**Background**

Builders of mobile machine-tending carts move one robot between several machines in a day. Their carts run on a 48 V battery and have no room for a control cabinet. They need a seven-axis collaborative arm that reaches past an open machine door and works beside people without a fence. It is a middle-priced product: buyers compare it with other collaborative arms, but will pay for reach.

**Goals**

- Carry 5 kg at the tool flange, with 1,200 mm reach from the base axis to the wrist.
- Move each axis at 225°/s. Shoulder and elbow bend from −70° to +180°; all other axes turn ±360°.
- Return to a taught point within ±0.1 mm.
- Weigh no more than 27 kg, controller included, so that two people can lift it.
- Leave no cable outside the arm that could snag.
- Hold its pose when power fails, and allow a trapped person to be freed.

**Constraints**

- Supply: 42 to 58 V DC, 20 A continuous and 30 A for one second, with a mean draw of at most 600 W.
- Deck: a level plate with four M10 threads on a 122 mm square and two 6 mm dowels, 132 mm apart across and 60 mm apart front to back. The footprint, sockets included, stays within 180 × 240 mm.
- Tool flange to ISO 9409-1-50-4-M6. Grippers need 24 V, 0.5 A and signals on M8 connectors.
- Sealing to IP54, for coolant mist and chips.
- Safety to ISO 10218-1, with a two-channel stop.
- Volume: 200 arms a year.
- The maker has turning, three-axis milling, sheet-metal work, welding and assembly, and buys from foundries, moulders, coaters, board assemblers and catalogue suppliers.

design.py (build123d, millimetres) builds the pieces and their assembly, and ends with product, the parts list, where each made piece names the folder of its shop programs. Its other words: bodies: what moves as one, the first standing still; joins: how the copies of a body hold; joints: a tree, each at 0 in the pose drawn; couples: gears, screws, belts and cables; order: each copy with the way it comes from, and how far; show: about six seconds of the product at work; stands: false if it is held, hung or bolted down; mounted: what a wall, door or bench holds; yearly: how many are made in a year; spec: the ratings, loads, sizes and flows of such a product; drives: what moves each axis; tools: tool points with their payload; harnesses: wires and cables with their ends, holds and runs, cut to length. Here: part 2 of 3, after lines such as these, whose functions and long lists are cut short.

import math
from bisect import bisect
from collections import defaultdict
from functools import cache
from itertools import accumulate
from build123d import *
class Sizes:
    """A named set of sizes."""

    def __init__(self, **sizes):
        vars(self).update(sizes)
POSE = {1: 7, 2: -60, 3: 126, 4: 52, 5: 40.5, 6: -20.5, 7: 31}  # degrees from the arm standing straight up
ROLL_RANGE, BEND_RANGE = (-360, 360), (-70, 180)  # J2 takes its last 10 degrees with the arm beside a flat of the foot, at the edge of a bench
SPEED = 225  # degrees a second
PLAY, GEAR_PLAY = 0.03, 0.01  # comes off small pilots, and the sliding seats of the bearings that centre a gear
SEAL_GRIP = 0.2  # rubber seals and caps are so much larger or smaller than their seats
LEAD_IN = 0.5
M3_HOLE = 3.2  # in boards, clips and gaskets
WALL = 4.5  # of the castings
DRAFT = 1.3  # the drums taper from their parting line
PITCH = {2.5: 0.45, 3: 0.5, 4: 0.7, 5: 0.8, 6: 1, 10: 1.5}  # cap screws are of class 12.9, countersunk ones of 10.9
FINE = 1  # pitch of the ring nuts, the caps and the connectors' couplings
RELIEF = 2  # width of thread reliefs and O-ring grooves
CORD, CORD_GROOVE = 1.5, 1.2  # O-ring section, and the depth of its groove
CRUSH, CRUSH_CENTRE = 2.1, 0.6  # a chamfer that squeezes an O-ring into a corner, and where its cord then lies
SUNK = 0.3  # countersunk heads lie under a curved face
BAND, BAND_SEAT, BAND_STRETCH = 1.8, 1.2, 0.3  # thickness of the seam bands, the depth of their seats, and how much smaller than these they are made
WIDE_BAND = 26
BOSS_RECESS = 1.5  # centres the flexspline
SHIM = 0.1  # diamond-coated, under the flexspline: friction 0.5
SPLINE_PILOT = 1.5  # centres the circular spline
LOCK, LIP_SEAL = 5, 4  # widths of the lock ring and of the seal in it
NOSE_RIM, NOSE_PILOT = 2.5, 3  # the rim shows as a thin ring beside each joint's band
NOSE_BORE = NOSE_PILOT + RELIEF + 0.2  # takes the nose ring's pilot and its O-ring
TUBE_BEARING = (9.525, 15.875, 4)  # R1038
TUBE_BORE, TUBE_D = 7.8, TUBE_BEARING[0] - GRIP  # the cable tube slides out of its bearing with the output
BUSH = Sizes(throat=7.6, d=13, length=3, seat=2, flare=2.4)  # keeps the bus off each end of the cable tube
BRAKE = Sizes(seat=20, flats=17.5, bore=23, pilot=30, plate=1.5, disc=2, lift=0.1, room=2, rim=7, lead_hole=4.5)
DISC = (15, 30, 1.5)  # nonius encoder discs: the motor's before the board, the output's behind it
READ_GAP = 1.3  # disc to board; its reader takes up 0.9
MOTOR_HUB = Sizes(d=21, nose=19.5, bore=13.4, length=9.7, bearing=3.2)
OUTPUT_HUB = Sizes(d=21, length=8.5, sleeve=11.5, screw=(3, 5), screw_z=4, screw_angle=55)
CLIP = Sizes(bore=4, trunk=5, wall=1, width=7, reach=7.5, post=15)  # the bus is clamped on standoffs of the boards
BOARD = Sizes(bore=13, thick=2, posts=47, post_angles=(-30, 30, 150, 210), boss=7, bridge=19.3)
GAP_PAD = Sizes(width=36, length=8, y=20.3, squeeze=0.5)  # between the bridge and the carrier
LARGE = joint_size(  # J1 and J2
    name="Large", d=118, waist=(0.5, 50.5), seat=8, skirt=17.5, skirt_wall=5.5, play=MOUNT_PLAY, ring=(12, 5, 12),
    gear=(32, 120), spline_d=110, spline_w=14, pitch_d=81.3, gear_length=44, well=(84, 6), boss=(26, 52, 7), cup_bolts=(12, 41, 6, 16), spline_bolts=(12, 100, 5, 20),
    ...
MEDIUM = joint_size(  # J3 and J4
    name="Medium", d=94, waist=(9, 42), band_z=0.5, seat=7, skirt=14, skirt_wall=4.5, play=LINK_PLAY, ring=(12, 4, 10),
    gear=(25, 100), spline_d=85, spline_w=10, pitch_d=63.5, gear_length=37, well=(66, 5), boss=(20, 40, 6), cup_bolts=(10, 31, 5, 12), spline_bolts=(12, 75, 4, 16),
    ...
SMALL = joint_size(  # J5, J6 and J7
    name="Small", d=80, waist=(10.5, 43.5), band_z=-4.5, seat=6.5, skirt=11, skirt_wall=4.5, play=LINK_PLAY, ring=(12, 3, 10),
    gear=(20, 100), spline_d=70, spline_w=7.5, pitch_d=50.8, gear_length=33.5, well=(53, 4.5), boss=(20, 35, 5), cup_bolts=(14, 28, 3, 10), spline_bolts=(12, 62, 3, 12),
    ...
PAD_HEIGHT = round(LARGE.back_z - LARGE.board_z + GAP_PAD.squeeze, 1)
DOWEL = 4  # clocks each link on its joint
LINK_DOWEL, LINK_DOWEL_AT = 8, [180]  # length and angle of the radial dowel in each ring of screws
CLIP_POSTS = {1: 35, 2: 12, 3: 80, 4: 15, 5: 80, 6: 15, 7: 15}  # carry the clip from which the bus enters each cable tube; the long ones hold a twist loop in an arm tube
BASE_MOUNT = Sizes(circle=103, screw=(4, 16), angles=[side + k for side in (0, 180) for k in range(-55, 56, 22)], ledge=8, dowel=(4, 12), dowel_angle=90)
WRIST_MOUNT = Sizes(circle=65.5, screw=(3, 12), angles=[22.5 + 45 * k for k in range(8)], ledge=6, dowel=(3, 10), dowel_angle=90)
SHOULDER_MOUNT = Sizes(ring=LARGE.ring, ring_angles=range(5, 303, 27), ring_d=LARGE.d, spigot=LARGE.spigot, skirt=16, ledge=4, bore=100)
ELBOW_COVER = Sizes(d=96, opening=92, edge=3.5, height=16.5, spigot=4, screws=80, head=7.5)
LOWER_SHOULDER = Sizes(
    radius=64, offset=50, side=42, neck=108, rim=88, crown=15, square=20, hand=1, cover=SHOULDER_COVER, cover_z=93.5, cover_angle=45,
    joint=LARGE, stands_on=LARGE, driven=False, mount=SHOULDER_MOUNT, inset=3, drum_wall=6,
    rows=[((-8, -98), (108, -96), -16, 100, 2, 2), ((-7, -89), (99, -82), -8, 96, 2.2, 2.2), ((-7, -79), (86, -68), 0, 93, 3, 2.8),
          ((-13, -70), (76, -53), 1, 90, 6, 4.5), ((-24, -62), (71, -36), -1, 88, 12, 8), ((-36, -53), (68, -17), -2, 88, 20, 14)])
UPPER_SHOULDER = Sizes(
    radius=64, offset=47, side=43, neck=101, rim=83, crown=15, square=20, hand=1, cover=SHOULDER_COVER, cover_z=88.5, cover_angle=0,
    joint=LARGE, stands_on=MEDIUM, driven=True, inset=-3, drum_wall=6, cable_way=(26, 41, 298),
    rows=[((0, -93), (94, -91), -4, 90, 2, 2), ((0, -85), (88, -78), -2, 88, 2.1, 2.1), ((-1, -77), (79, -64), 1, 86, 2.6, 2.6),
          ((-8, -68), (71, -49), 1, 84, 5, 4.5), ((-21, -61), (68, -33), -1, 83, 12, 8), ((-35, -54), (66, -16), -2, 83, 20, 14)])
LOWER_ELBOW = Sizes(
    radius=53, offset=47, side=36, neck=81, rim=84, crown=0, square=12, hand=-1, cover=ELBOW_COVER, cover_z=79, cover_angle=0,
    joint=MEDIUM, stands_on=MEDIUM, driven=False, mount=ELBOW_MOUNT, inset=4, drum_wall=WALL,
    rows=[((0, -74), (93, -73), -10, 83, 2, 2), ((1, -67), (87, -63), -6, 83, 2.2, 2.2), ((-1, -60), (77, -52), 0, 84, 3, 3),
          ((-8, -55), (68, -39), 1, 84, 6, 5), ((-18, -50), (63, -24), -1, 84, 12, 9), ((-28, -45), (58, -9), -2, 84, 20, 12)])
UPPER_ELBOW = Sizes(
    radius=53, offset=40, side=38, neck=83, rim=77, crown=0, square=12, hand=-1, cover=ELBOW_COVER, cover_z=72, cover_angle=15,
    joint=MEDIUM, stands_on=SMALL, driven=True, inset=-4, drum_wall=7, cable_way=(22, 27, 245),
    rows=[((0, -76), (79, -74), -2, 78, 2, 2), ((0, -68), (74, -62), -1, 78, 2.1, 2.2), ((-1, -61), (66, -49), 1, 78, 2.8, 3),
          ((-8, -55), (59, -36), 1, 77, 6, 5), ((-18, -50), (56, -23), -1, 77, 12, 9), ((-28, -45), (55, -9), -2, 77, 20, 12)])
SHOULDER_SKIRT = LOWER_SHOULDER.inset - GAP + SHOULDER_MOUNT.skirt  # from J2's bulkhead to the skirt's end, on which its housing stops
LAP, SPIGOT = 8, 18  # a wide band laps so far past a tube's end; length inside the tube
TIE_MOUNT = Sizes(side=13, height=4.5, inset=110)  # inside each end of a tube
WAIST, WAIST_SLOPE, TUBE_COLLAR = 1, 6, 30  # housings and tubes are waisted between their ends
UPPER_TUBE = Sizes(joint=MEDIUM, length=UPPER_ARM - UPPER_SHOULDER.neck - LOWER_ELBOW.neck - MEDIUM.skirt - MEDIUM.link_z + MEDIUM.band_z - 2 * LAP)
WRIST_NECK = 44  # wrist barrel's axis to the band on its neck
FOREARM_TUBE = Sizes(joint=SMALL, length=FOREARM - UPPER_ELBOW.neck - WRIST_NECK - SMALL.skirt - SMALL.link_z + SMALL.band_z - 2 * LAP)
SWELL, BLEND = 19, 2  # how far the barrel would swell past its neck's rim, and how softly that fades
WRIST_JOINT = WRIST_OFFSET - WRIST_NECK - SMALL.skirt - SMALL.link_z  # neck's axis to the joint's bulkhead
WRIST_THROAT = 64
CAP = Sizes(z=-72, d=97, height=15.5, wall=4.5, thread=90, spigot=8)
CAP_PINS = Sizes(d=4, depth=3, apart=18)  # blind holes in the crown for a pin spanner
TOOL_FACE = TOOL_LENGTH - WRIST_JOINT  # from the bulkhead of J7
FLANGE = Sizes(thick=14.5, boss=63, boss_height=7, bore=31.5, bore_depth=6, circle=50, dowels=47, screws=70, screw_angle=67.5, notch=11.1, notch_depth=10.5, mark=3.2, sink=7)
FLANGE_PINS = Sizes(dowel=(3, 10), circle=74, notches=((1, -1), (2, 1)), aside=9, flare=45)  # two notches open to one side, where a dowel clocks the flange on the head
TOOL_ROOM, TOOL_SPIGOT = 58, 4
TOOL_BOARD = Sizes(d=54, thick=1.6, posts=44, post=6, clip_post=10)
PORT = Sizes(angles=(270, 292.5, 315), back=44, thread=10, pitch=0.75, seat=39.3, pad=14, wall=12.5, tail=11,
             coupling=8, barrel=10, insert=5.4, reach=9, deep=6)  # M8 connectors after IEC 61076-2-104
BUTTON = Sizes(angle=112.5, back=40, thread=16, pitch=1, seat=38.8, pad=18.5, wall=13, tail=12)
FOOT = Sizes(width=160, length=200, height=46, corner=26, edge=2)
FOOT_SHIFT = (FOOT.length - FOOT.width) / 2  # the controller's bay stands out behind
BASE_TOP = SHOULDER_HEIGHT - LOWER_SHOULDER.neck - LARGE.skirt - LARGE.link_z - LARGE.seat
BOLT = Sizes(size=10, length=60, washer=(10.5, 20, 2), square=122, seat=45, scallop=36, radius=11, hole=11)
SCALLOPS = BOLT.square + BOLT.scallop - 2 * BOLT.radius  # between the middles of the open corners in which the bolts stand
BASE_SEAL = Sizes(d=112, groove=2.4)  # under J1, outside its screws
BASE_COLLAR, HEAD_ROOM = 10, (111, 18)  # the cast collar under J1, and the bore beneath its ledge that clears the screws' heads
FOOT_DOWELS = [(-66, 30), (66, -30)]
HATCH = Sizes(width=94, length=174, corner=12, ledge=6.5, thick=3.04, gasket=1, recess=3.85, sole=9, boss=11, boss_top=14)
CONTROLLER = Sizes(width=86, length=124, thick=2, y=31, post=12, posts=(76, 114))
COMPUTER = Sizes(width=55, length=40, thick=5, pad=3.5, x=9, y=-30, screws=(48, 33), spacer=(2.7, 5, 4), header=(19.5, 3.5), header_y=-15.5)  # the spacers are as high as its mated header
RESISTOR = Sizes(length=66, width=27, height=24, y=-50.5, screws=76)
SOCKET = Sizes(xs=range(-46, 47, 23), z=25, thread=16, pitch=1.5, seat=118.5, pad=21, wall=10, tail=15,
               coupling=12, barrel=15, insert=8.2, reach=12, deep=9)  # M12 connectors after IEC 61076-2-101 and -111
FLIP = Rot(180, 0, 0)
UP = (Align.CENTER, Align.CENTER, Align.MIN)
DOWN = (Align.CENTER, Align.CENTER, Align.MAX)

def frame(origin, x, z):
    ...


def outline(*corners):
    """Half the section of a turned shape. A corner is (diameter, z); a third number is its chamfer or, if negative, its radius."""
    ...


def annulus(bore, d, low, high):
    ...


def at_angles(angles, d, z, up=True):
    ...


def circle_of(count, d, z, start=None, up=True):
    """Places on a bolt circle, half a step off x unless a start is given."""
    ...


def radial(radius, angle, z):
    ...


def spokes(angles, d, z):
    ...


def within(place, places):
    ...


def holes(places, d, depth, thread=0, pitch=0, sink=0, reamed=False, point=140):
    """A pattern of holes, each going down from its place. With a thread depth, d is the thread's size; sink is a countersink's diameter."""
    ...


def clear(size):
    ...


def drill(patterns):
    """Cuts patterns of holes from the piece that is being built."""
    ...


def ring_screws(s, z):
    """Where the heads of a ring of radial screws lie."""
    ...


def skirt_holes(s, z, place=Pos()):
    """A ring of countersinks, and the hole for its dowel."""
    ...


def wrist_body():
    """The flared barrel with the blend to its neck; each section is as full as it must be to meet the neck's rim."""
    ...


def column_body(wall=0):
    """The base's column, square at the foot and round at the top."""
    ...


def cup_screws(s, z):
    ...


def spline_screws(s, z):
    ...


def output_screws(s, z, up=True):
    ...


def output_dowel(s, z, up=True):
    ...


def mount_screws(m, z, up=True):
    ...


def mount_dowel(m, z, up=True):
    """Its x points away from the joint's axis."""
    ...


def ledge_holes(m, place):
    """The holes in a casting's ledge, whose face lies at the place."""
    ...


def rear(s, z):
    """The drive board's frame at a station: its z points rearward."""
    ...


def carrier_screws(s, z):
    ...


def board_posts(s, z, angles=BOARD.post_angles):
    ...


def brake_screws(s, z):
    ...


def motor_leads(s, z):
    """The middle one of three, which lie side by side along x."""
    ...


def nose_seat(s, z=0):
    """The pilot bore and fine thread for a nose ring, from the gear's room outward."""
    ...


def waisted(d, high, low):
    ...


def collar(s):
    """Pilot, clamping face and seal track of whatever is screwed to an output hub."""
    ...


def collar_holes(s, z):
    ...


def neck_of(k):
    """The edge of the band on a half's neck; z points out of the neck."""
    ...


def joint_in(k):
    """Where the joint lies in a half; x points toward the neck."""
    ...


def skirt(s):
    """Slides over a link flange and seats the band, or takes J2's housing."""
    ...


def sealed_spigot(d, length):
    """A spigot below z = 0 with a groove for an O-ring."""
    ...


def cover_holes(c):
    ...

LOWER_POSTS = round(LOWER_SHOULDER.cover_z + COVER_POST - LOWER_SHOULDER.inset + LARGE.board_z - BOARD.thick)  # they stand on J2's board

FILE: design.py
def make_elbow_cover(c=ELBOW_COVER):
    with BuildPart() as cover:
        revolve(outline((0, c.height - 2.5), (36, c.height - 2.5), (60, 11.6), (70, 9.5), (73, -c.spigot), *sealed_spigot(c.opening, c.spigot),
                        (c.d, 0), (c.d, c.edge), (77, 11, -6), (37, c.height, -120), (0, c.height)), Axis.Z)
        drill(cover_holes(c))
    return cover.part


def tube_holes(t):
    return [pattern for z in (SPIGOT / 2, t.length - SPIGOT / 2) for pattern in skirt_holes(t.joint, z)]


def tube_bore(t):
    return t.joint.spigot - 1


def make_arm_tube(t):
    s, end = t.joint, t.length
    seat, socket, band = s.d - 2 * BAND_SEAT, SPIGOT + 1, WIDE_BAND - LAP
    with BuildPart() as tube:
        revolve(outline((s.spigot, 0, LEAD_IN), (s.spigot, socket), (tube_bore(t), socket), (tube_bore(t), end - socket), (s.spigot, end - socket), (s.spigot, end, LEAD_IN),
                        (seat, end), (seat, end - band), (s.d, end - band), *waisted(s.d, end - TUBE_COLLAR, TUBE_COLLAR), (s.d, band), (seat, band), (seat, 0)), Axis.Z)
        drill(tube_holes(t))
    return tube.part


def band_bore(s):
    return s.d - 2 * (BAND_SEAT + BAND_STRETCH)


def make_band(s, width):
    """Rubber sleeve, stretched over a ring of screws."""
    with BuildPart() as band:
        Cylinder(band_bore(s) / 2 + BAND, width, align=UP)
        Hole(band_bore(s) / 2)
    return band.part


WRIST_NECK_AT = frame((WRIST_NECK, 0, 0), (0, 1, 0), (1, 0, 0))
WRIST_END = WRIST_JOINT + SMALL.nose_z - NOSE_RIM
WRIST_LEDGE = WRIST_JOINT - SMALL.seat


def wrist_section(s=SMALL):
    """What the lathe leaves: from the cap's seal and thread, past the ledge for the motor can, to the nose ring's thread."""
    back, thread = WRIST_LEDGE - WRIST_MOUNT.ledge, CAP.z + CAP.spigot + RELIEF
    return outline((2 * CAP.d, CAP.z), (CAP.thread + 1, CAP.z, 0.3), (CAP.thread + 1, CAP.z + RELIEF), (CAP.thread, CAP.z + RELIEF), (CAP.thread, thread), (CAP.thread - 5, thread), (72, -36), (72, back),
                   (s.can, back), (s.can, WRIST_LEDGE, LEAD_IN), (s.room, WRIST_LEDGE), *nose_seat(s, WRIST_JOINT), (2 * CAP.d, WRIST_END))


def wrist_throat():
    """The cored way through the neck. It opens into the barrel only behind the ledge; the wall of the gear room stays whole."""
    with BuildPart() as throat:
        with Locations(WRIST_NECK_AT):
            Cylinder(WRIST_THROAT / 2, 70)
        revolve(annulus(0, 78, WRIST_LEDGE - WRIST_MOUNT.ledge - 1.5, WRIST_END), Axis.Z, mode=Mode.SUBTRACT)
    return throat.part


def wrist_holes(s=SMALL):
    return ledge_holes(WRIST_MOUNT, Pos(0, 0, WRIST_LEDGE)) + skirt_holes(s, s.skirt / 2, WRIST_NECK_AT)


def make_wrist_housing():
    with BuildPart() as housing:
        add(wrist_body())
        revolve(wrist_section(), Axis.Z, mode=Mode.INTERSECT)
        with Locations(WRIST_NECK_AT):
            Cylinder(SMALL.d / 2 + 6, 2 * SWELL, align=UP, mode=Mode.SUBTRACT)
            add(skirt(SMALL))
        add(wrist_throat(), mode=Mode.SUBTRACT)
        drill(wrist_holes())
    return housing.part


CAP_GROOVE = CAP.thread + 1 - 2 * CORD_GROOVE


def cap_holes():
    return [holes(circle_of(2, CAP_PINS.apart, CAP.height), CAP_PINS.d, CAP_PINS.depth, point=180)]


def make_wrist_cap():
    inside = CAP.height - CAP.wall
    with BuildPart() as cap:
        revolve(outline((0, inside), (60, inside), (84, inside - 1, 3), (84, -CAP.spigot), (CAP.thread, -CAP.spigot, 0.8), (CAP.thread, -RELIEF), (CAP_GROOVE, -RELIEF), (CAP_GROOVE, 0),
                        (CAP.d, 0, 0.3), (CAP.d, CAP.height - 3, -10), (44, CAP.height, -250), (0, CAP.height)), Axis.Z)
        drill(cap_holes())
    return cap.part


HEAD_END = TOOL_FACE - FLANGE.thick
PORTS = [radial(PORT.seat, angle, TOOL_FACE - PORT.back) for angle in PORT.angles]
BUTTON_AT = radial(BUTTON.seat, BUTTON.angle, TOOL_FACE - BUTTON.back)


def rim_screws(z):
    return circle_of(4, FLANGE.screws, z, FLANGE.screw_angle)


def flange_pins(z):
    return at_angles([FLANGE.screw_angle + 90 * k + side * FLANGE_PINS.aside for k, side in FLANGE_PINS.notches], FLANGE_PINS.circle, z)


def notches():
    """Each cut runs from a rim screw along x, out of the flange."""
    cuts = [(k, 0) for k in range(4)] + list(FLANGE_PINS.notches)
    return [Rot(0, 0, FLANGE.screw_angle + 90 * k) * Pos(FLANGE.screws / 2, 0) * Rot(0, 0, side * FLANGE_PINS.flare) for k, side in cuts]


def wall_holes(places, part):
    """Spot faces and fine threads for parts that are screwed into a wall."""
    return [holes([p * Pos(0, 0, 2) for p in places], part.pad, 2, point=180), holes(places, part.thread, part.wall, thread=part.wall, pitch=part.pitch)]


def tool_head_holes(s=SMALL):
    dowel, length = FLANGE_PINS.dowel
    return [*collar_holes(s, s.link_z + s.web), holes(rim_screws(HEAD_END), 6, 17, thread=14), holes(flange_pins(HEAD_END), dowel - 0.02, length - 2, reamed=True),
            *wall_holes(PORTS, PORT), *wall_holes([BUTTON_AT], BUTTON)]


def make_tool_head(s=SMALL):
    floor = s.link_z + s.web
    with BuildPart() as head:
        revolve(outline(*collar(s), (s.d, s.link_z, 0.3), (s.d, HEAD_END, 0.3), (TOOL_ROOM, HEAD_END, LEAD_IN), (TOOL_ROOM, floor), (s.pilot - 14, floor, 1)), Axis.Z)
        drill(tool_head_holes())
    return head.part


def tool_posts(z):
    return circle_of(2, TOOL_BOARD.posts, z, 22.5, up=False)


def tool_flange_holes(f=FLANGE):
    tapped = [p for k, p in enumerate(circle_of(8, f.circle, f.thick, 90)) if k % 4]
    floor = f.thick - f.notch_depth
    return [holes(tapped, 6, 9, thread=6, sink=f.sink), holes([Pos(0, f.circle / 2 - back, f.thick) for back in (0, f.dowels)], 6, 6.5, sink=f.sink, reamed=True), holes(rim_screws(floor), clear(6), floor + 1),
            holes(flange_pins(floor), FLANGE_PINS.dowel[0] + 0.02, floor + 1, reamed=True), holes(tool_posts(-TOOL_SPIGOT), 3, 9, thread=7)]


def make_tool_flange(f=FLANGE):
    step = f.thick - f.boss_height
    with BuildPart() as flange:
        revolve(outline((0, -TOOL_SPIGOT), *sealed_spigot(TOOL_ROOM, TOOL_SPIGOT), (SMALL.d, 0, 0.3), (SMALL.d, step, LEAD_IN), (f.boss, step), (f.boss, f.thick, 1),
                        (f.bore, f.thick, LEAD_IN), (f.bore, f.thick - f.bore_depth), (0, f.thick - f.bore_depth)), Axis.Z)
        with BuildSketch(Plane.XY.offset(f.thick)), Locations(notches()), Locations((f.notch, 0)):
            SlotCenterToCenter(2 * f.notch, f.notch)
        extrude(amount=-f.notch_depth, mode=Mode.SUBTRACT)
        with BuildSketch(Plane.XY.offset(step)), PolarLocations(SMALL.d / 2 + 1, 4):  # marks of the tool's x and y
            SlotCenterToCenter(4, f.mark)
        extrude(amount=-1, mode=Mode.SUBTRACT)
        drill(tool_flange_holes())
    return flange.part


def grid(width, length, y, z, up=True):
    return [Pos(i * width / 2, y + j * length / 2, z) * (Pos() if up else FLIP) for i in (-1, 1) for j in (-1, 1)]


def base_bolts(z):
    return grid(BOLT.square, BOLT.square, 0, z)


def hatch_screws(z):
    return grid(HATCH.width - 2, HATCH.length - 2, FOOT_SHIFT, z, up=False)


SOCKETS = [frame((x, SOCKET.seat, SOCKET.z), (1, 0, 0), (0, 1, 0)) for x in SOCKET.xs]


def foot_body(stock=0):
    grown = 2 * stock * math.tan(math.radians(DRAFT))
    with BuildPart() as foot:
        with BuildSketch(Plane.XY.offset(-stock)), Locations((0, FOOT_SHIFT)):
            RectangleRounded(FOOT.width + grown, FOOT.length + grown, FOOT.corner + grown / 2)
        extrude(amount=FOOT.height + stock, taper=DRAFT)
        fillet(foot.edges().group_by(Axis.Z)[-1], FOOT.edge)
        add(column_body())
    return foot.part


def base_room():
    """The controller's bay and the hollow of the column, less the bosses for the bolts and the hatch's blind screws, and the ledge for J1."""
    with BuildPart() as room:
        with BuildSketch(Plane.XY.offset(HATCH.sole)), Locations((0, FOOT_SHIFT - 1)):
            RectangleRounded(FOOT.width - 11, FOOT.length - 13, FOOT.corner - WALL)
        extrude(amount=FOOT.height - WALL - HATCH.sole)
        fillet(room.edges().filter_by(Plane.XY), 2)
        add(column_body(WALL))
        with Locations((0, 0, BASE_TOP - BASE_COLLAR)):
            Box(FOOT.width, FOOT.width, BASE_COLLAR, align=UP, mode=Mode.SUBTRACT)
        boss = BOLT.hole + 2 * WALL
        with BuildSketch():
            with Locations((0, -BOLT.square / 2 - 10)), GridLocations(BOLT.square + 20, 0, 2, 1):
                RectangleRounded(boss + 20, boss + 20, boss / 2)
            with Locations((0, BOLT.square / 2)), GridLocations(BOLT.square + 20, 0, 2, 1):
                SlotCenterToCenter(20, boss)
        extrude(amount=BOLT.seat, mode=Mode.SUBTRACT)
        with BuildSketch(Plane.XY.offset(BOLT.seat - 6)), GridLocations(SCALLOPS, SCALLOPS, 2, 2):
            RectangleRounded(BOLT.scallop + 2 * WALL, BOLT.scallop + 2 * WALL, BOLT.radius + WALL)
        extrude(amount=BASE_TOP, mode=Mode.SUBTRACT)
        with Locations([place.position for place in hatch_screws(0)]):
            Cylinder(HATCH.boss / 2, HATCH.boss_top, align=UP, mode=Mode.SUBTRACT)
    return room.part


ON_BASE = Pos(0, 0, BASE_TOP) * Rot(0, 0, 90)


def base_holes():
    return [*ledge_holes(BASE_MOUNT, ON_BASE),
            holes([p * FLIP for p in base_bolts(0)], BOLT.hole, BOLT.seat + 4), holes([Pos(x, y) * FLIP for x, y in FOOT_DOWELS], 6, 6, reamed=True),
            holes(hatch_screws(HATCH.recess), 3, 7, thread=5), *wall_holes(SOCKETS, SOCKET)]


def make_base():
    with BuildPart() as base:
        add(foot_body())
        split(bisect_by=Plane.XY.offset(BASE_TOP), keep=Keep.BOTTOM)
        for ledge, corner, depth in ((0, HATCH.corner, HATCH.boss_top + 1), (HATCH.ledge, HATCH.ledge + 1, HATCH.recess)):
            with BuildSketch(), Locations((0, FOOT_SHIFT)):
                RectangleRounded(HATCH.width + 2 * ledge, HATCH.length + 2 * ledge, corner)
            extrude(amount=depth, mode=Mode.SUBTRACT)
        add(base_room(), mode=Mode.SUBTRACT)
        (wide, high), under = HEAD_ROOM, BASE_TOP - BASE_MOUNT.ledge
        revolve(outline((0, BASE_TOP), (LARGE.can + 2 * LEAD_IN, BASE_TOP), (LARGE.can, BASE_TOP - LEAD_IN), (LARGE.can, under), (wide, under), (wide, under - high), (0, under - high)),
                Axis.Z, mode=Mode.SUBTRACT)
        revolve(annulus(BASE_SEAL.d - BASE_SEAL.groove, BASE_SEAL.d + BASE_SEAL.groove, BASE_TOP - CORD_GROOVE, BASE_TOP), Axis.Z, mode=Mode.SUBTRACT)
        with BuildSketch(Plane.XY.offset(BOLT.seat)), GridLocations(SCALLOPS, SCALLOPS, 2, 2):
            RectangleRounded(BOLT.scallop, BOLT.scallop, BOLT.radius)
        extrude(amount=BASE_TOP, mode=Mode.SUBTRACT)
        drill(base_holes())
    return base.part


def controller_posts(z):
    return grid(*CONTROLLER.posts, CONTROLLER.y, z)


def computer_screws(z):
    return within(Pos(COMPUTER.x, 0), grid(*COMPUTER.screws, COMPUTER.y, z))


def resistor_screws(z):
    return [Pos(i * RESISTOR.screws / 2, RESISTOR.y, z) for i in (-1, 1)]


def hatch_holes():
    return [holes(hatch_screws(0), clear(3), HATCH.thick + 1, sink=6.8), holes(controller_posts(HATCH.thick) + resistor_screws(HATCH.thick), 3, HATCH.thick + 1.5, thread=HATCH.thick + 1.5)]


def make_hatch():
    """Closes the foot from below, carries the controller and takes its heat to the mounting face."""
    with BuildPart() as hatch:
        with BuildSketch(), Locations((0, FOOT_SHIFT)):
            RectangleRounded(HATCH.width + 2 * HATCH.ledge - 0.6, HATCH.length + 2 * HATCH.ledge - 0.6, HATCH.ledge + 1)
        extrude(amount=HATCH.thick)
        drill(hatch_holes())
    return hatch.part


def make_hatch_gasket(h=HATCH):
    with BuildPart() as gasket:
        with BuildSketch(), Locations((0, FOOT_SHIFT)):
            RectangleRounded(h.width + 2 * h.ledge - 0.6, h.length + 2 * h.ledge - 0.6, h.ledge + 1)
            RectangleRounded(h.width, h.length, h.corner, mode=Mode.SUBTRACT)
        extrude(amount=h.gasket)
        with Locations(hatch_screws(0)):
            Hole(M3_HOLE / 2)
    return gasket.part


def make_controller_board():
    with BuildPart() as board:
        with BuildSketch():
            RectangleRounded(CONTROLLER.width, CONTROLLER.length, 4)
            with GridLocations(*CONTROLLER.posts, 2, 2):
                Circle(M3_HOLE / 2, mode=Mode.SUBTRACT)
            with Locations(computer_screws(0)):
                Circle(clear(2.5) / 2, mode=Mode.SUBTRACT)
        extrude(amount=CONTROLLER.thick)
    return board.part


def make_tool_board():
    with BuildPart() as board:
        with BuildSketch():
            Circle(TOOL_BOARD.d / 2)
            with PolarLocations(TOOL_BOARD.posts / 2, 2):
                Circle(M3_HOLE / 2, mode=Mode.SUBTRACT)
        extrude(amount=TOOL_BOARD.thick)
    return board.part


# ================================================================ Bought parts

CAP_HEAD = {2.5: (4.5, 2), 3: (5.5, 2.5), 4: (7, 3), 5: (8.5, 4), 6: (10, 5), 10: (16, 8)}  # ISO 4762: head and key
SUNK_KEY = {3: 2, 4: 2.5, 5: 3}  # ISO 10642 and ISO 7380
POST = Sizes(flats=5.5, stud=6, tapped=6)  # hexagon standoffs M3
LID, COUPLED = 2, 4.5  # head and thread of a connector's dust cap or plug
FLUSH = 1  # rim of the tool's third connector, which doesn't stand out


def make_screw(kind, size, length):
    with BuildPart() as screw:
        shank = [(0, -length), (size, -length, size / 10)]
        if kind == "ISO4762":
            (head, key), top = CAP_HEAD[size], size
            revolve(outline(*shank, (size, 0), (head, 0), (head, top, size / 10), (0, top)), Axis.Z)
        elif kind == "ISO4026":
            key, top = size / 2, 0
            revolve(outline(*shank, (size, 0), (0, 0)), Axis.Z)
        elif kind == "ISO10642":
            key, top = SUNK_KEY[size], 0
            revolve(outline(*shank, (size, -0.62 * size), (2.24 * size, 0), (0, 0)), Axis.Z)
        else:
            key, top = SUNK_KEY[size], 0.55 * size
            revolve(outline(*shank, (size, 0), (1.9 * size, 0), (1.9 * size, top, -0.47 * size), (0, top)), Axis.Z)
        with BuildSketch(Plane.XY.offset(top)):
            RegularPolygon(key / 2, 6, major_radius=False)
        extrude(amount=-0.4 * size, mode=Mode.SUBTRACT)
    return screw.part


def make_ring(bore, d, width):
    with BuildPart() as ring:
        revolve(annulus(bore, d, 0, width), Axis.Z)
    return ring.part


def make_inner_ring(bore, d, width, share=0.32):
    with BuildPart() as ring:
        revolve(outline((bore, 0, 0.3), (bore + share * (d - bore), 0), (bore + share * (d - bore), width), (bore, width, 0.3)), Axis.Z)
    return ring.part


def make_outer_ring(bore, d, width, share=0.32):
    """With the rolling elements and shields, which lie a little inside its faces."""
    inside, land = bore + share * (d - bore) + 0.06, d - share * (d - bore)
    with BuildPart() as ring:
        revolve(outline((inside, 0.3), (land, 0.3), (land, 0), (d, 0, 0.3), (d, width, 0.3), (land, width), (land, width - 0.3), (inside, width - 0.3)), Axis.Z)
    return ring.part


def crossed_roller(s):
    return *s.race, 0.4


def make_lip_seal(bore, d, width):
    with BuildPart() as seal:
        revolve(outline((bore + 1.5, 0), (d + SEAL_GRIP, 0), (d + SEAL_GRIP, width, 0.3), (d - 2, width), (d - 2, 1), (bore + 2.6, 1), (bore + 1.4, width - 0.5), (bore, width - 0.5), (bore, width - 1.2)), Axis.Z)
    return seal.part


def make_wave_washer(bore, d, high, thick, waves=3):
    """Drawn at its fitted height, with flat crests."""
    steps, lift = 4 * waves, high - thick
    with BuildPart() as washer:
        for k in range(steps):
            ends = [Rot(0, 0, 360 * j / steps) * annulus(bore, d, z := lift * (j % 4 > 1), z + thick).face() for j in (k, k + 1)]
            if k % 2:
                loft(ends, ruled=True)
            else:
                revolve(ends[0], Axis.Z, 360 / steps)
        Hole(bore / 2 + 0.1)
    return washer.part


def make_brake(s):
    """Magnet body with its coil and springs, armature and end plate, joined round the rim. It is drawn under power, lifted off its disc."""
    d, plate, floor = s.brake.d, s.brake_z - BRAKE.plate, s.boss_z + 0.3
    armature = plate - BRAKE.disc - 2 * BRAKE.lift
    with BuildPart() as brake:
        revolve(outline((BRAKE.pilot, s.carrier_z, 0.3), (d, s.carrier_z, 0.3), (d, s.brake_z, 0.3), (BRAKE.bore, s.brake_z), (BRAKE.bore, plate), (d - 5, plate),
                        (d - 5, armature), (BRAKE.bore, armature), (BRAKE.bore, floor), (BRAKE.pilot, floor)), Axis.Z)
        drill([holes(brake_screws(s, s.carrier_z), 3, 6)])
    return brake.part


def make_brake_disc(s):
    """Friction disc; it floats on the rotor shaft's two flats."""
    with BuildPart() as disc:
        with BuildSketch(Plane.XY.offset(s.brake_z - BRAKE.plate - BRAKE.lift)):
            Circle(s.brake.d / 2 - 3)
            with BuildSketch(mode=Mode.SUBTRACT):
                Circle((BRAKE.seat + 2 * PLAY) / 2)
                Rectangle(BRAKE.flats + 2 * PLAY, s.brake.d, mode=Mode.INTERSECT)
        extrude(amount=-BRAKE.disc)
    return disc.part


def make_friction_shim(s):
    with BuildPart() as shim:
        revolve(annulus(s.boss[0], s.boss[1] - 0.4, -BOSS_RECESS - SHIM, -BOSS_RECESS), Axis.Z)
        drill([holes(cup_screws(s, -BOSS_RECESS), clear(s.cup_bolts[2]), 1)])
    return shim.part


def make_circular_spline(s):
    """The fine teeth are drawn as smooth faces."""
    step = s.hub_z - SPLINE_PILOT
    with BuildPart() as spline:
        revolve(outline((s.pitch_d, s.spline_z), (s.spline_d, s.spline_z, 0.4), (s.spline_d, step), (s.spline_d - 2.5 - PLAY, step), (s.spline_d - 2.5 - PLAY, s.hub_z, 0.4), (s.pitch_d, s.hub_z)), Axis.Z)
        drill([holes(spline_screws(s, s.spline_z), s.spline_bolts[2] + 0.5, s.spline_w + 1)])
    return spline.part


def make_flexspline(s):
    (bore, boss, thick), d, mouth = s.boss, s.pitch_d - 0.1, s.hub_z - 0.6
    with BuildPart() as cup:
        revolve(outline((bore, -BOSS_RECESS), (boss - PLAY, -BOSS_RECESS, 0.4), (boss - PLAY, 1), (d, 1, -2.5), (d, mouth), (d - 1.6, mouth), (d - 1.6, 1.8, -1.7),
                        (boss, 1.8), (boss, thick - BOSS_RECESS), (bore, thick - BOSS_RECESS)), Axis.Z)
        drill([holes(cup_screws(s, thick - BOSS_RECESS), clear(s.cup_bolts[2]), thick + 1)])
    return cup.part


def make_wave_generator(s):
    """Hollow cam in its thin ball bearing; the ellipse, a few tenths deep, isn't drawn."""
    d, face, balls = s.pitch_d - 1.8, s.hub_z - 0.6, 0.85 * s.pitch_d
    with BuildPart() as plug:
        revolve(outline((0, s.spline_z), (d, s.spline_z, 0.5), (d, face), (balls + 3, face), (balls + 3, face - 2), (balls - 3, face - 2), (balls - 3, face),
                        (s.shaft + 3, face), (s.shaft + 3, s.front_z), (0, s.front_z)), Axis.Z)
        with BuildSketch():
            Circle((s.shaft + PLAY) / 2)
            Rectangle(s.flats + PLAY, 2 * s.shaft, mode=Mode.INTERSECT)
        extrude(amount=s.tip_z, mode=Mode.SUBTRACT)
    return plug.part


def make_stator_stack(s):
    with BuildPart() as stack:
        with BuildSketch(Plane.XY.offset(s.stack_z)):
            Circle(s.motor_d / 2)
            Circle(s.gap_d / 2, mode=Mode.SUBTRACT)
            with PolarLocations(s.gap_d / 2, 18):
                Rectangle(2.4, 1.2, mode=Mode.SUBTRACT)
        extrude(amount=s.stack)
        chamfer(stack.edges().filter_by(GeomType.CIRCLE).group_by(SortBy.RADIUS)[-1], 0.3)
    return stack.part


def make_windings(s):
    """Both winding heads, and the three leads as far as the carrier's back."""
    inner, outer = s.gap_d + 2.6, s.motor_d - 3.2
    with BuildPart() as windings:
        for foot, head in ((s.stator_z, s.stator_z + s.winding), (s.stack_z, s.stack_z - s.winding)):
            revolve(outline((inner, foot), (outer, foot), (outer, head, 0.6), (inner, head, 0.6)), Axis.Z)
        with Locations(motor_leads(s, s.back_z)), GridLocations(s.lead_pitch, 0, 3, 1):
            Cylinder(0.7, s.stack_z - 1 - s.back_z, align=DOWN)
    return windings.part


def make_rotor_magnets(s):
    d = s.gap_d - 1.2
    with BuildPart() as rotor:
        with BuildSketch(Plane.XY.offset(s.stack_z - 2)):
            Circle(d / 2)
            Circle(s.rotor_bore / 2, mode=Mode.SUBTRACT)
            with PolarLocations(d / 2, 20):
                Rectangle((d - s.rotor_bore) / 2, 0.5, mode=Mode.SUBTRACT)
        extrude(amount=s.stack + 4)
        chamfer(rotor.edges().filter_by(GeomType.CIRCLE).group_by(SortBy.RADIUS)[0], 0.3)
    return rotor.part


def make_post(length, stud=POST.stud):
    with BuildPart() as post:
        with BuildSketch():
            RegularPolygon(POST.flats / 2, 6, major_radius=False, rotation=30)
        extrude(amount=length)
        Cylinder(1.5, stud, align=DOWN)
        with Locations((0, 0, length)):
            Hole(1.5, min(POST.tapped, length - 1))
    return post.part


def make_dowel(d, length):
    with BuildPart() as dowel:
        revolve(outline((0, 0), (d, 0, d / 10), (d, length, d / 10), (0, length)), Axis.Z)
    return dowel.part


def make_diamond_pin(d, length):
    """Its upper half bears on two lands, and has room along x."""
    with BuildPart() as pin:
        add(make_dowel(d, length))
        with BuildSketch(Plane.XY.offset(length / 2)):
            Rectangle(2 * d, 2 * d)
            Polygon((0.4 * d, 0), (0, 0.7 * d), (-0.4 * d, 0), (0, -0.7 * d), mode=Mode.SUBTRACT)
        extrude(amount=length, mode=Mode.SUBTRACT)
    return pin.part


def make_link_dowel():
    with BuildPart() as dowel:
        add(make_dowel(DOWEL, LINK_DOWEL))
        drill([holes([Pos(0, 0, LINK_DOWEL)], 2.5, LINK_DOWEL / 2)])
    return dowel.part


def make_connector(part, poles, male=False, flush=False):
    """Round panel connector, screwed into the wall from outside. A cable's coupling screws over a male one and into a female one; a flush one has notches for a pin key."""
    top = FLUSH if flush else part.reach
    floor, pin = top - part.deep, part.insert / (6 + poles)
    with BuildPart() as connector:
        with BuildSketch():
            if flush:
                Circle(part.pad / 2 - 0.3)
                with PolarLocations(part.pad / 2 - 0.5, 2):
                    Circle(1, mode=Mode.SUBTRACT)
            else:
                RegularPolygon(part.pad / 2 - 0.3, 6)
        extrude(amount=min(top, 2.5))
        Cylinder(part.thread / 2, part.tail, align=DOWN)
        Cylinder((part.coupling if male else part.barrel) / 2, top, align=UP)
        revolve(annulus(0, part.insert + 0.2, floor, top) if male else annulus(part.insert, part.coupling, floor, top), Axis.Z, mode=Mode.SUBTRACT)
        with Locations((0, 0, floor if male else floor + 1)), PolarLocations(0.33 * part.insert, poles):
            Cylinder(0.8 * pin, part.deep - 1, align=UP, mode=Mode.ADD if male else Mode.SUBTRACT)
    return connector.part


def make_dust_cap(p=PORT):
    with BuildPart() as cap:
        with BuildSketch(Plane.XY.offset(p.reach - COUPLED)):
            Circle(5.5)
            with PolarLocations(5.7, 12):
                Circle(0.6, mode=Mode.SUBTRACT)
        extrude(amount=COUPLED + LID)
        Cylinder(p.coupling / 2, p.reach, align=UP, mode=Mode.SUBTRACT)
    return cap.part

def make_dust_plug(p=PORT):
    """Slotted head on a threaded sleeve."""
    top, end, bore = p.reach + LID, p.reach - COUPLED, p.insert + 0.4
    with BuildPart() as plug:
        revolve(outline((0, p.reach), (bore, p.reach), (bore, end), (p.coupling, end, 0.3), (p.coupling, p.reach), (p.barrel, p.reach), (p.barrel, top, -1), (0, top)), Axis.Z)
        with Locations((0, 0, top)):
            Box(1, p.barrel, 1, align=DOWN, mode=Mode.SUBTRACT)
    return plug.part


def make_button():
    """Piezo button: it has no moving part."""
    with BuildPart() as button:
        revolve(outline((0, -BUTTON.tail), (BUTTON.thread, -BUTTON.tail, 0.5), (BUTTON.thread, 0), (18, 0), (18, 2.4, 1), (13, 2.4), (13, 1.8), (12, 1.8), (12, 2.6, 0.3), (0, 2.6)), Axis.Z)
    return button.part


def make_block(width, length, height):
    with BuildPart() as block:
        with BuildSketch():
            RectangleRounded(width, length, 3)
        extrude(amount=height)
    return block.part


def make_computer_module(c=COMPUTER):
    with BuildPart() as module:
        add(make_block(c.width, c.length, c.thick))
        with GridLocations(*c.screws, 2, 2):
            Hole(2.5 / 2)
        with Locations((0, c.header_y, c.thick)):
            Box(*c.header, c.spacer[2], align=UP)
    return module.part


def make_cable_clip(bore, c=CLIP):
    r = bore / 2 + c.wall
    with BuildPart() as clip:
        with BuildSketch(Plane.XZ):
            with Locations((c.reach, 0)):
                Rectangle(c.reach + c.width / 2, 2 * c.wall, align=(Align.MAX, Align.MIN))
            with Locations((c.reach, r)):
                Circle(r)
                Circle(bore / 2, mode=Mode.SUBTRACT)
        extrude(amount=c.width / 2, both=True)
        Hole(M3_HOLE / 2)
    return clip.part


def make_tie_mount(t):
    """Its adhesive pad follows the tube's bore; the tube's axis is z."""
    m, r = TIE_MOUNT, tube_bore(t) / 2
    with BuildPart() as mount:
        with Locations((r, 0)):
            Box(5, m.side, m.side)
            Box(2 * m.height, 4, 8)
        with Locations((r - 3.1, 0)):
            Box(1.2, m.side, 3.5, mode=Mode.SUBTRACT)
        Cylinder(r, m.side, mode=Mode.INTERSECT)
    return mount.part


def make_braking_resistor():
    with BuildPart() as resistor:
        Box(RESISTOR.length, RESISTOR.width, RESISTOR.height, align=UP)
        with Locations((0, 0, RESISTOR.height)), GridLocations(0, 3, 1, 8):
            Box(RESISTOR.length, 1.5, 4, mode=Mode.SUBTRACT)
        Box(RESISTOR.screws + 8, RESISTOR.width, 2, align=UP)
        with GridLocations(RESISTOR.screws, 0, 2, 1):
            Hole(1.7)
    return resistor.part


# ================================================================ Where everything stands, what holds it, and the order of assembly

LINKS = ["base", "shoulder", "upper arm", "elbow", "forearm", "wrist", "hand", "tool"]
SIZE_OF = {1: LARGE, 2: LARGE, 3: MEDIUM, 4: MEDIUM, 5: SMALL, 6: SMALL, 7: SMALL}
SENSE = {1: 1, 2: -1, 3: 1, 4: 1, 5: 1, 6: 1, 7: 1}  # of each axis, about its joint's z

FIXED, TURNING = {}, {}  # each joint's frame, on the link that holds it and on the link that it turns


def set_joint(n, place, turn=0):
    FIXED[n] = place
    TURNING[n] = place * Rot(0, 0, SENSE[n] * POSE[n] + turn)


def on_flange(n):
    """Where the neck of the link after roll joint n stands."""
    return TURNING[n] * Pos(0, 0, SIZE_OF[n].link_z + SIZE_OF[n].skirt) * FLIP


BASE_AT = Pos(0, 0, BOLT.length - BOLT.washer[2] - BOLT.seat)  # the bench's top; the hold-down bolts reach so far into it
IN_WRIST = Pos(0, 0, WRIST_JOINT)
set_joint(1, BASE_AT * ON_BASE * Pos(0, 0, LARGE.seat), 180)
LOWER_SHOULDER_AT = on_flange(1) * neck_of(LOWER_SHOULDER).inverse()
set_joint(2, LOWER_SHOULDER_AT * joint_in(LOWER_SHOULDER), 180)
UPPER_SHOULDER_AT = TURNING[2] * joint_in(UPPER_SHOULDER).inverse()
UPPER_TUBE_AT = UPPER_SHOULDER_AT * neck_of(UPPER_SHOULDER) * Pos(0, 0, LAP)
set_joint(3, UPPER_TUBE_AT * Pos(0, 0, UPPER_TUBE.length + LAP - MEDIUM.band_z), 180)
LOWER_ELBOW_AT = on_flange(3) * neck_of(LOWER_ELBOW).inverse()
set_joint(4, LOWER_ELBOW_AT * joint_in(LOWER_ELBOW), 180)
UPPER_ELBOW_AT = TURNING[4] * joint_in(UPPER_ELBOW).inverse()
FOREARM_TUBE_AT = UPPER_ELBOW_AT * neck_of(UPPER_ELBOW) * Pos(0, 0, LAP)
set_joint(5, FOREARM_TUBE_AT * Pos(0, 0, FOREARM_TUBE.length + LAP - SMALL.band_z), 90)
WRIST_AT = on_flange(5) * WRIST_NECK_AT.inverse()
set_joint(6, WRIST_AT * IN_WRIST, -90)
HAND_AT = on_flange(6) * WRIST_NECK_AT.inverse()
set_joint(7, HAND_AT * IN_WRIST, -90)
TOOL_AT = TURNING[7]

PAINTED, BLACK, HARD, BRIGHT, STEEL = "#1c1c1e paint", "#1c1c1e anodised", "#4a4a48 hard anodised", "aluminium", "bright steel"
CAST, WROUGHT, STRONG = "aluminium A356", "aluminium 6061-T6", "aluminium 7075-T6"  # the foundry ages its castings to T6
SCREW_NAMES = {"ISO4762": "Cap screw", "ISO10642": "Countersunk screw", "ISO7380": "Button screw", "ISO4026": "Set screw"}
pieces, places, bodies, joins, joints, couples, drives = {}, defaultdict(list), {link: [] for link in LINKS}, [], [], [], []
fitted = {}  # the copies of each joint, and last of the tool, that other things hang on


def point(place, *spot):
    return list((place * Pos(*spot)).position)


def way(place, *along):
    return list((place * Pos(*(along or (0, 0, 1)))).position - place.position)


def thread(male, d, pitch, low, high):
    return {"male": male, "d": d, "pitch": pitch, "from": [0, 0, low], "to": [0, 0, high]}


def made(name, material, finish, **more):
    pieces[name] = {"folder": name.lower().replace(" ", "_"), "material": material, "finish": finish, **more}
    return name


def bought(name, what, material=None, finish=None, grams=None, **more):
    pieces[name] = {key: value for key, value in dict(bought=what, material=material, finish=finish, grams=grams, **more).items() if value}
    return name


def fit(name, body, place):
    """Stands a copy of a piece on a body, and gives the copy's name."""
    places[name].append(place)
    copy = f"{name}-{len(places[name])}"
    bodies.setdefault(body, []).append(copy)
    return copy


def put(copies, side, travel):
    return {"put": [copies] if isinstance(copies, str) else list(copies), "from": side, "travel": travel}


def aside(name, first, *steps):
    return {"group": name, "steps": [{"put": [first]}, *steps]}


def screws(kind, size, length, body, spots, finish=None, reach=2):
    """Stands screws at their places, and gives the steps that drive them: one for each direction."""
    name = bought(f"{SCREW_NAMES[kind]} M{size}x{length}", f"{kind} M{size}x{length}", finish=finish)
    sides = defaultdict(list)
    for spot in spots:
        sides[tuple(round(v, 6) for v in way(spot))].append(fit(name, body, spot))
    return [put(copies, list(side), length + reach) for side, copies in sides.items()]


def posts(length, body, spots, stud=POST.stud):
    name = bought(f"Standoff M3x{length}" + " short" * (stud < POST.stud), f"male-female hexagon standoff M3 x {length} + {stud}, 5.5 across flats, brass", "brass", "brass", round(0.22 * length, 1),
                  threads=[thread(True, 3, 0.5, 0, -stud), thread(False, 3, 0.5, length, max(length - POST.tapped, 1))])
    return put([fit(name, body, spot) for spot in spots], way(spots[0]), stud + 4)


def dowels(sizes, holder, body, spots, diamond=False):
    """Presses dowels into a copy; each stands on its place."""
    if diamond:
        name = bought("Diamond pin {}x{}".format(*sizes), "diamond dowel pin {} m6 x {}, hardened and ground".format(*sizes), "hardened steel", STEEL, round(sizes[0] ** 2 * sizes[1] / 190, 1))
    else:
        name = bought("Dowel {}x{}".format(*sizes), "ISO2338 {}x{}".format(*sizes))
    pins = [fit(name, body, spot) for spot in spots]
    joins.extend([pin, holder, "press"] for pin in pins)
    return put(pins, way(spots[0]), sizes[1])


def cable_clip(body, spot, bore=CLIP.bore, post=0):
    """Screws a P-clip on a standoff, or holds it by a further one. Gives it as a hold, and its steps."""
    clip = fit(bought(f"Cable clip {bore:g}", f"P-clip for a {bore:g} mm bundle, M3", "PA6", "white plastic", 0.3), body, spot)
    head = [spot * Pos(0, 0, 2 * CLIP.wall)]
    hold = {"by": clip, "at": point(spot, CLIP.reach, 0, bore / 2 + CLIP.wall), "along": way(spot, 0, 1, 0)}
    return hold, [put(clip, way(spot), 10), *([posts(post, body, head)] if post else screws("ISO4762", 3, 6, body, head))]


def bearing(name, what, inner_body, outer_body, place, grams=None):
    stuff = ("bearing steel", "ground steel", grams / 2) if grams else ()
    return [fit(bought(f"{name} {ring} ring", what, *stuff), body, place) for ring, body in (("inner", inner_body), ("outer", outer_body))]


def o_ring(name, bore, body, place):
    return fit(bought(name, f"ORING {bore:g}x{CORD}"), body, place)


def make_o_ring(bore):
    with BuildPart() as ring:
        Torus((bore + CORD) / 2, CORD / 2)
    return ring.part


def build_joint(n, housing_name, mount=None):
    """Stands all parts of joint n. Its steps come in runs: motor and output, which are built aside, then board and sensing."""
    s, at, out, stator, link = SIZE_OF[n], FIXED[n], TURNING[n], LINKS[n - 1], LINKS[n]
    rotor, front, back, j = f"J{n} rotor", way(at), way(at * FLIP), Sizes()
    gear = "strain wave reducer, high-torque hollow cup component set {}, {} to 1, {} N m mean, {} N m peak".format(*s.gear, *s.gear_torque)
    motor = f"frameless torque motor {s.motor_d} x {s.stack}, bore {s.rotor_bore}, {s.motor_torque} N m at {s.amps} A, 48 V, wound for {s.rpm} rpm"
    brake = f"spring-applied hollow disc brake {s.brake.d} x {s.brake.length}, {s.brake.torque} N m, lifted by 48 V, held by 2 W"
    disc = bought("Encoder disc", "magnetic nonius encoder disc {} x {} x {}, 32 and 31 pole pairs".format(*DISC), "bonded magnet on steel", "dark grey plastic", 5)
    bush = made("Cable bush", "acetal (POM)", "white plastic")

    def z(height, place=at):
        return place * Pos(0, 0, height)

    def seal(name, sizes, place):
        return fit(bought(name, "rotary shaft seal {} x {} x {}, NBR".format(*sizes), "rubber NBR", "black rubber", round(sizes[0] / 12)), stator, place)

    j.housing = fit(housing_name, stator, at)
    shaft_seal = seal(f"Shaft seal {s.shaft}", s.shaft_seal, z(-s.bulkhead))
    stack = fit(bought(f"{s.name} stator stack", motor, "laminated silicon steel", "steel", s.grams.stack), stator, at)
    j.windings = fit(bought(f"{s.name} stator windings", motor, "copper, potted", "copper", s.grams.winding), stator, at)
    shim = fit(bought(f"{s.name} friction shim", f"diamond-coated friction shim for a size {s.gear[0]} flexspline", "steel, nickel and diamond", "nickel", round(s.gear[0] ** 2 / 1000, 1)), stator, at)
    cup = fit(bought(f"{s.name} flexspline", gear, "alloy steel", STEEL, s.grams.cup), stator, at)
    shaft = fit(made(f"{s.name} rotor shaft", "steel C45", STEEL), rotor, at)
    magnets = fit(bought(f"{s.name} rotor magnets", motor, "steel ring with neodymium magnets", "nickel", s.grams.rotor), rotor, at)
    plug = fit(bought(f"{s.name} wave generator", gear, "bearing steel", STEEL, s.grams.plug), rotor, at)
    number = 6804 if s is LARGE else 6802
    front_bearing = bearing(f"Bearing {number}", f"BEARING {number}", rotor, link, z(s.front_z))
    rear_bearing = bearing("Bearing 6803", "BEARING 6803", rotor, stator, z(s.rear_z))
    carrier = fit(made(f"{s.name} bearing carrier", WROUGHT, BRIGHT), stator, at)
    tapped = [{"male": False, "d": 3, "pitch": PITCH[3], "from": point(spot), "to": point(spot, 0, 0, -6)} for spot in brake_screws(s, s.carrier_z)]
    j.brake = fit(bought(f"{s.name} brake", brake, "steel, copper", "zinc steel", s.grams.brake, threads=tapped), stator, at)
    lining = fit(bought(f"{s.name} brake disc", brake, "steel with friction lining", "dark grey plastic", s.grams.lining), rotor, at)
    motor_hub, motor_disc = fit(made("Motor encoder hub", WROUGHT, BRIGHT), rotor, z(s.rear_z) * FLIP), fit(disc, rotor, z(s.board_z + READ_GAP))
    tube_bearing = bearing("Bearing R1038", "miniature ball bearing R1038, 9.525 x 15.875 x 4", link, rotor, z(s.rear_z - MOTOR_HUB.bearing - TUBE_BEARING[2]), 2.8)
    keys = [dowels(mount.dowel, j.housing, stator, within(at, mount_dowel(mount, mount.dowel[1] / 2 - s.seat, up=False)), diamond=True)] if mount else []
    j.motor = [
        aside(f"J{n} brake", carrier, put(rear_bearing, front, 15), put([j.brake, lining], front, 20), *screws("ISO10642", 3, 8, stator, within(at, brake_screws(s, s.back_z)))),
        aside(f"J{n} motor encoder", motor_hub, put(tube_bearing, front, 15), put(motor_disc, back, 10)),
        aside(f"J{n} rotor", shaft, put(magnets, back, 60), put(f"@J{n} brake", back, 30), put(f"@J{n} motor encoder", back, 15)),
        aside(f"J{n} motor", j.housing, *keys, put(shaft_seal, back, 70), put([stack, j.windings], back, 70), put(shim, front, 70), put(cup, front, 70),
              *screws("ISO4762", *s.cup_bolts[2:], stator, within(at, cup_screws(s, s.boss[2] - BOSS_RECESS))),
              put(f"@J{n} rotor", back, 120), *screws("ISO4762", 2.5, 8, stator, within(at, carrier_screws(s, s.back_z))), put(plug, front, 50), put(front_bearing, front, 30))]

    nose = fit(made(f"{s.name} nose ring", STRONG, "#2e2e31 anodised", threads=[thread(True, s.thread, FINE, s.heel_z, s.nose_z - NOSE_RIM - NOSE_PILOT - RELIEF),
                                                                           thread(False, s.lock_thread, FINE, s.face_z, s.nose_z)]), stator, at)
    race = bearing(f"{s.name} crossed roller", "crossed roller bearing {} x {} x {}, {} kN static".format(*s.race, s.static_kn), link, stator, z(s.race_z), s.grams.race)
    lock = fit(made(f"{s.name} lock ring", STRONG, BRIGHT, threads=[thread(True, s.lock_thread, FINE, s.face_z, s.nose_z)]), stator, at)
    output_seal = seal(f"{s.name} output seal", (s.collar, s.seal_d, LIP_SEAL), z(s.nose_z) * FLIP)
    hub = fit(made(f"{s.name} output hub", STRONG, BRIGHT), link, out)
    washer = fit(bought(f"Preload washer {s.front_bearing[1]}", f"wave spring washer for a {s.front_bearing[1]} mm bore, 50 N, FREE 2 high", "spring steel", STEEL, 0.6 if s is LARGE else 0.3, flexible=True), link, z(s.tip_z))
    spline = fit(bought(f"{s.name} circular spline", gear, "ductile iron", "grey steel", s.grams.spline), link, out)
    tube, front_bush = fit(made(f"{s.name} cable tube", "stainless steel 304", STEEL), link, z(s.tube_z)), fit(bush, link, z(s.floor_z - BUSH.seat))
    nose_seal = o_ring(f"{s.name} nose seal", s.nose_groove, stator, z(s.nose_z - NOSE_RIM - NOSE_PILOT - RELIEF / 2))
    j.output = [
        aside(f"J{n} nose", nose, put(nose_seal, back, 20), put(race, front, 25), put(lock, front, 12), put(output_seal, front, 10)),
        aside(f"J{n} output", hub, put(front_bush, front, 10), put(tube, back, 25), dowels((DOWEL, 16), hub, link, within(out, output_dowel(s, s.face_z - 7))),
              put(washer, back, s.tube_length), put(spline, back, s.tube_length),
              *screws("ISO4762", *s.spline_bolts[2:], link, within(out, spline_screws(s, s.spline_z))), put(f"@J{n} nose", front, 35))]
    j.closing = put(f"@J{n} output", front, s.tube_length + 20)

    top, drive, under_cover = s.board_z - BOARD.thick, s.drive, n == 2
    j.board_at = at * rear(s, s.board_z)
    j.board = fit(made(drive.name, "FR4", "green plastic"), stator, j.board_at)
    tall = {drive.clip_out[0]: CLIP_POSTS[n], **({drive.clip_in[0]: CLIP.post} if drive.clip_in else {}), **({drive.clip_out[0] - 180: LOWER_POSTS} if under_cover else {})}
    j.boarding = [put(j.board, back, 50), *screws("ISO4762", 3, 6, stator, within(at, board_posts(s, top, [a for a in BOARD.post_angles if a not in tall]))),
                  *(posts(length, stator, within(at, board_posts(s, top, [angle]))) for angle, length in tall.items())]
    if s is not SMALL:  # a wrist's bridge loses a fifth of a watt
        pad = fit(bought("Gap pad", f"thermal gap pad {GAP_PAD.width} x {GAP_PAD.length} x {PAD_HEIGHT:g}, 6 W/m K", "silicone", "grey rubber", 3.5), stator, at * rear(s, s.back_z) * Pos(0, GAP_PAD.y))
        joins.append([pad, carrier, "glue"])
        j.boarding.insert(0, put(pad, back, 10))

    hub_at = at * rear(s, s.disc_z)
    output_hub, output_disc, rear_bush = fit(made("Output encoder hub", WROUGHT, BRIGHT), link, hub_at), fit(disc, link, hub_at), fit(bush, link, z(s.tube_z) * FLIP)
    j.sensing = [aside(f"J{n} output encoder", output_hub, put(output_disc, front, 15), put(rear_bush, back, 10)), put(f"@J{n} output encoder", back, 45),
                 *screws("ISO4026", *OUTPUT_HUB.screw, link, [hub_at * radial(TUBE_D / 2 + OUTPUT_HUB.screw[1], OUTPUT_HUB.screw_angle, OUTPUT_HUB.screw_z)])]

    def clip(angle, turn, **how):
        hold, steps = cable_clip(stator, at * board_posts(s, top - tall[angle], [angle])[0] * Rot(0, 0, turn), **how)
        j.sensing += steps
        return hold

    j.arriving = clip(*drive.clip_in, bore=CLIP.bore if SIZE_OF[n - 1] is SMALL else CLIP.trunk) if drive.clip_in else {"tie": j.board, "at": point(j.board_at, *(sum(v) / 2 for v in zip(*drive.ties)), BOARD.thick + 3.2), "along": way(j.board_at, 0, 1, 0)}
    j.leaving = clip(*drive.clip_out, bore=CLIP.bore if s is SMALL else CLIP.trunk, post=under_cover * (LOWER_POSTS - CLIP_POSTS[n] - 2 * CLIP.wall))

    joins.extend([[stack, j.housing, "glue"], [shaft_seal, j.housing, "press"], [magnets, shaft, "glue"], [plug, shaft, "glue"], [rear_bearing[0], shaft, "press"],
                  [front_bearing[0], shaft, "press"], [rear_bearing[1], carrier, "glue"], [motor_hub, shaft, "glue"], [motor_disc, motor_hub, "glue"], [tube_bearing[1], motor_hub, "press"],
                  [tube, hub, "glue"], [front_bush, hub, "press"], [rear_bush, output_hub, "press"], [output_disc, output_hub, "glue"], [output_seal, lock, "press"]])
    joins.extend([[nose, f"Wrist housing-{n - 5}" if n > 5 else j.housing, "glue"], [lock, nose, "glue"]])  # removable threadlocker, as on every screw
    axis = {"at": point(at), "axis": way(at, 0, 0, SENSE[n])}
    joints.extend([{"name": f"J{n}", "type": "hinge", "on": stator, "moves": link, **axis, "range": [end - POSE[n] for end in (BEND_RANGE if n in (2, 4) else ROLL_RANGE)]},
                   {"name": rotor, "type": "hinge", "on": stator, "moves": rotor, **axis}])
    couples.append({"follows": rotor, "drive": f"J{n}", "ratio": s.ratio, "between": [plug, spline], "unit": True})
    drives.append({"joint": f"J{n}", "by": [stack, magnets], "rated": s.rated, "peak": s.peak, "speed": SPEED, "brake": True})
    fitted[n] = j
    return j


def whole_joint(n, j):
    """A joint that is finished and run in on the bench."""
    return [*j.motor, *j.output, j.sensing[0], aside(f"J{n}", f"@J{n} motor", *j.boarding, j.closing, *j.sensing[1:])]


def housing_thread(s, z=0):
    return thread(False, s.thread, FINE, z + s.heel_z, z + s.nose_z - NOSE_RIM - NOSE_BORE)


def housing(name, s):
    return made(name, WROUGHT, BLACK, threads=[housing_thread(s)])


def link_screws(n):
    s = SIZE_OF[n]
    return screws("ISO4762", *s.output[2:], LINKS[n], within(TURNING[n], output_screws(s, s.link_z + s.web)))


def screw_ring(s, spigot, body, place, z):
    """A dowel clocks a skirt on its spigot, and a ring of screws holds it."""
    [spot] = within(place, spokes(LINK_DOWEL_AT, min(s.ring_d - 2 * (SUNK + LINK_DOWEL), s.spigot - LINK_DOWEL), z))
    dowel = fit(bought("Link dowel", f"hardened dowel pin {DOWEL} x {LINK_DOWEL}, tapped for a puller", "hardened steel", STEEL, 0.6), body, spot)
    joins.append([dowel, spigot, "press"])
    return [put(dowel, way(spot), LINK_DOWEL + 2), *screws("ISO10642", *s.ring[1:], body, within(place, ring_screws(s, z)))]


bands = []


def band(name, body, place):
    """A band is stretched over the arm and rolled into its seat."""
    bands.append({"put": [fit(made(name, "rubber EPDM", "#38393b rubber"), body, place)], "in_place": "threaded"})  # stretched on


def after_roll_joint(n, name, place):
    """The link flange on roll joint n, and the casting whose skirt goes over it."""
    s, link, front = SIZE_OF[n], LINKS[n], way(FIXED[n])
    band(f"{s.name} joint band", link, on_flange(n))
    flange = fit(made(f"{s.name} link flange", STRONG, HARD), link, TURNING[n])
    return [put(flange, front, 20), *link_screws(n), put(o_ring(f"{s.name} skirt seal", s.skirt_seal, link, on_flange(n) * Pos(0, 0, CRUSH_CENTRE)), front, 10),
            put(fit(name, link, place), front, 30), *screw_ring(s, flange, link, on_flange(n), s.skirt / 2)]


def joint_in_casting(n, name, m):
    """J1 and J4 go in whole; the wrist's joints are built in their castings."""
    s, j, at = SIZE_OF[n], build_joint(n, name, m), FIXED[n]
    fixing = screws("ISO4762", *m.screw, LINKS[n - 1], within(at, mount_screws(m, -s.seat - m.ledge, up=False)), reach=70)
    if m is WRIST_MOUNT:
        return [*j.motor, *j.output, put(f"@J{n} motor", way(at), 120), *fixing, *j.boarding, j.closing, *j.sensing]
    return [*whole_joint(n, j), put(f"@J{n}", way(at), 120), *fixing]


def joint_in_shoulder(name, m=SHOULDER_MOUNT):
    """J2 goes in whole, and its screws are driven from outside."""
    j = build_joint(2, name)
    return [*whole_joint(2, j), put("@J2", way(FIXED[2]), 130), *screw_ring(m, j.housing, "shoulder", FIXED[2], SHOULDER_SKIRT - m.skirt / 2)]


def arm(n, half, half_at, tube, t, tube_at, housing_name):
    """What bend joint n turns: the driven half, an arm tube, and the roll joint in the tube's end."""
    s, link, front, along = SIZE_OF[n], LINKS[n], way(FIXED[n]), way(tube_at)
    shell, mount = fit(made(tube, WROUGHT, BLACK), link, tube_at), bought(f"{tube} tie mount", "self-adhesive cable tie mount 13 x 13", "PA6", "white plastic", 0.5)
    mounts = [fit(mount, link, tube_at * Pos(0, 0, z)) for z in (TIE_MOUNT.inset, t.length - TIE_MOUNT.inset)]
    joins.extend([mount, shell, "glue"] for mount in mounts)
    casting = fit(made(half, CAST, PAINTED), link, half_at)
    steps = [put(fit(made(f"{s.name} clamp ring", STRONG, HARD), link, TURNING[n]), front, 20), put(casting, front, 100), *link_screws(n),
             aside(tube, shell, put(mounts[0], way(tube_at * FLIP), 130), put(mounts[1], along, 130)), put(f"@{tube}", along, 35), *screw_ring(t.joint, casting, link, tube_at, SPIGOT / 2)]
    j = build_joint(n + 1, housing(housing_name, t.joint))
    for z in (-LAP, t.length + LAP - WIDE_BAND):
        band(f"{tube} band", link, tube_at * Pos(0, 0, z))
    return [*steps, *whole_joint(n + 1, j), put(f"@J{n + 1}", along, 90), *screw_ring(t.joint, j.housing, link, tube_at, t.length - SPIGOT / 2)]
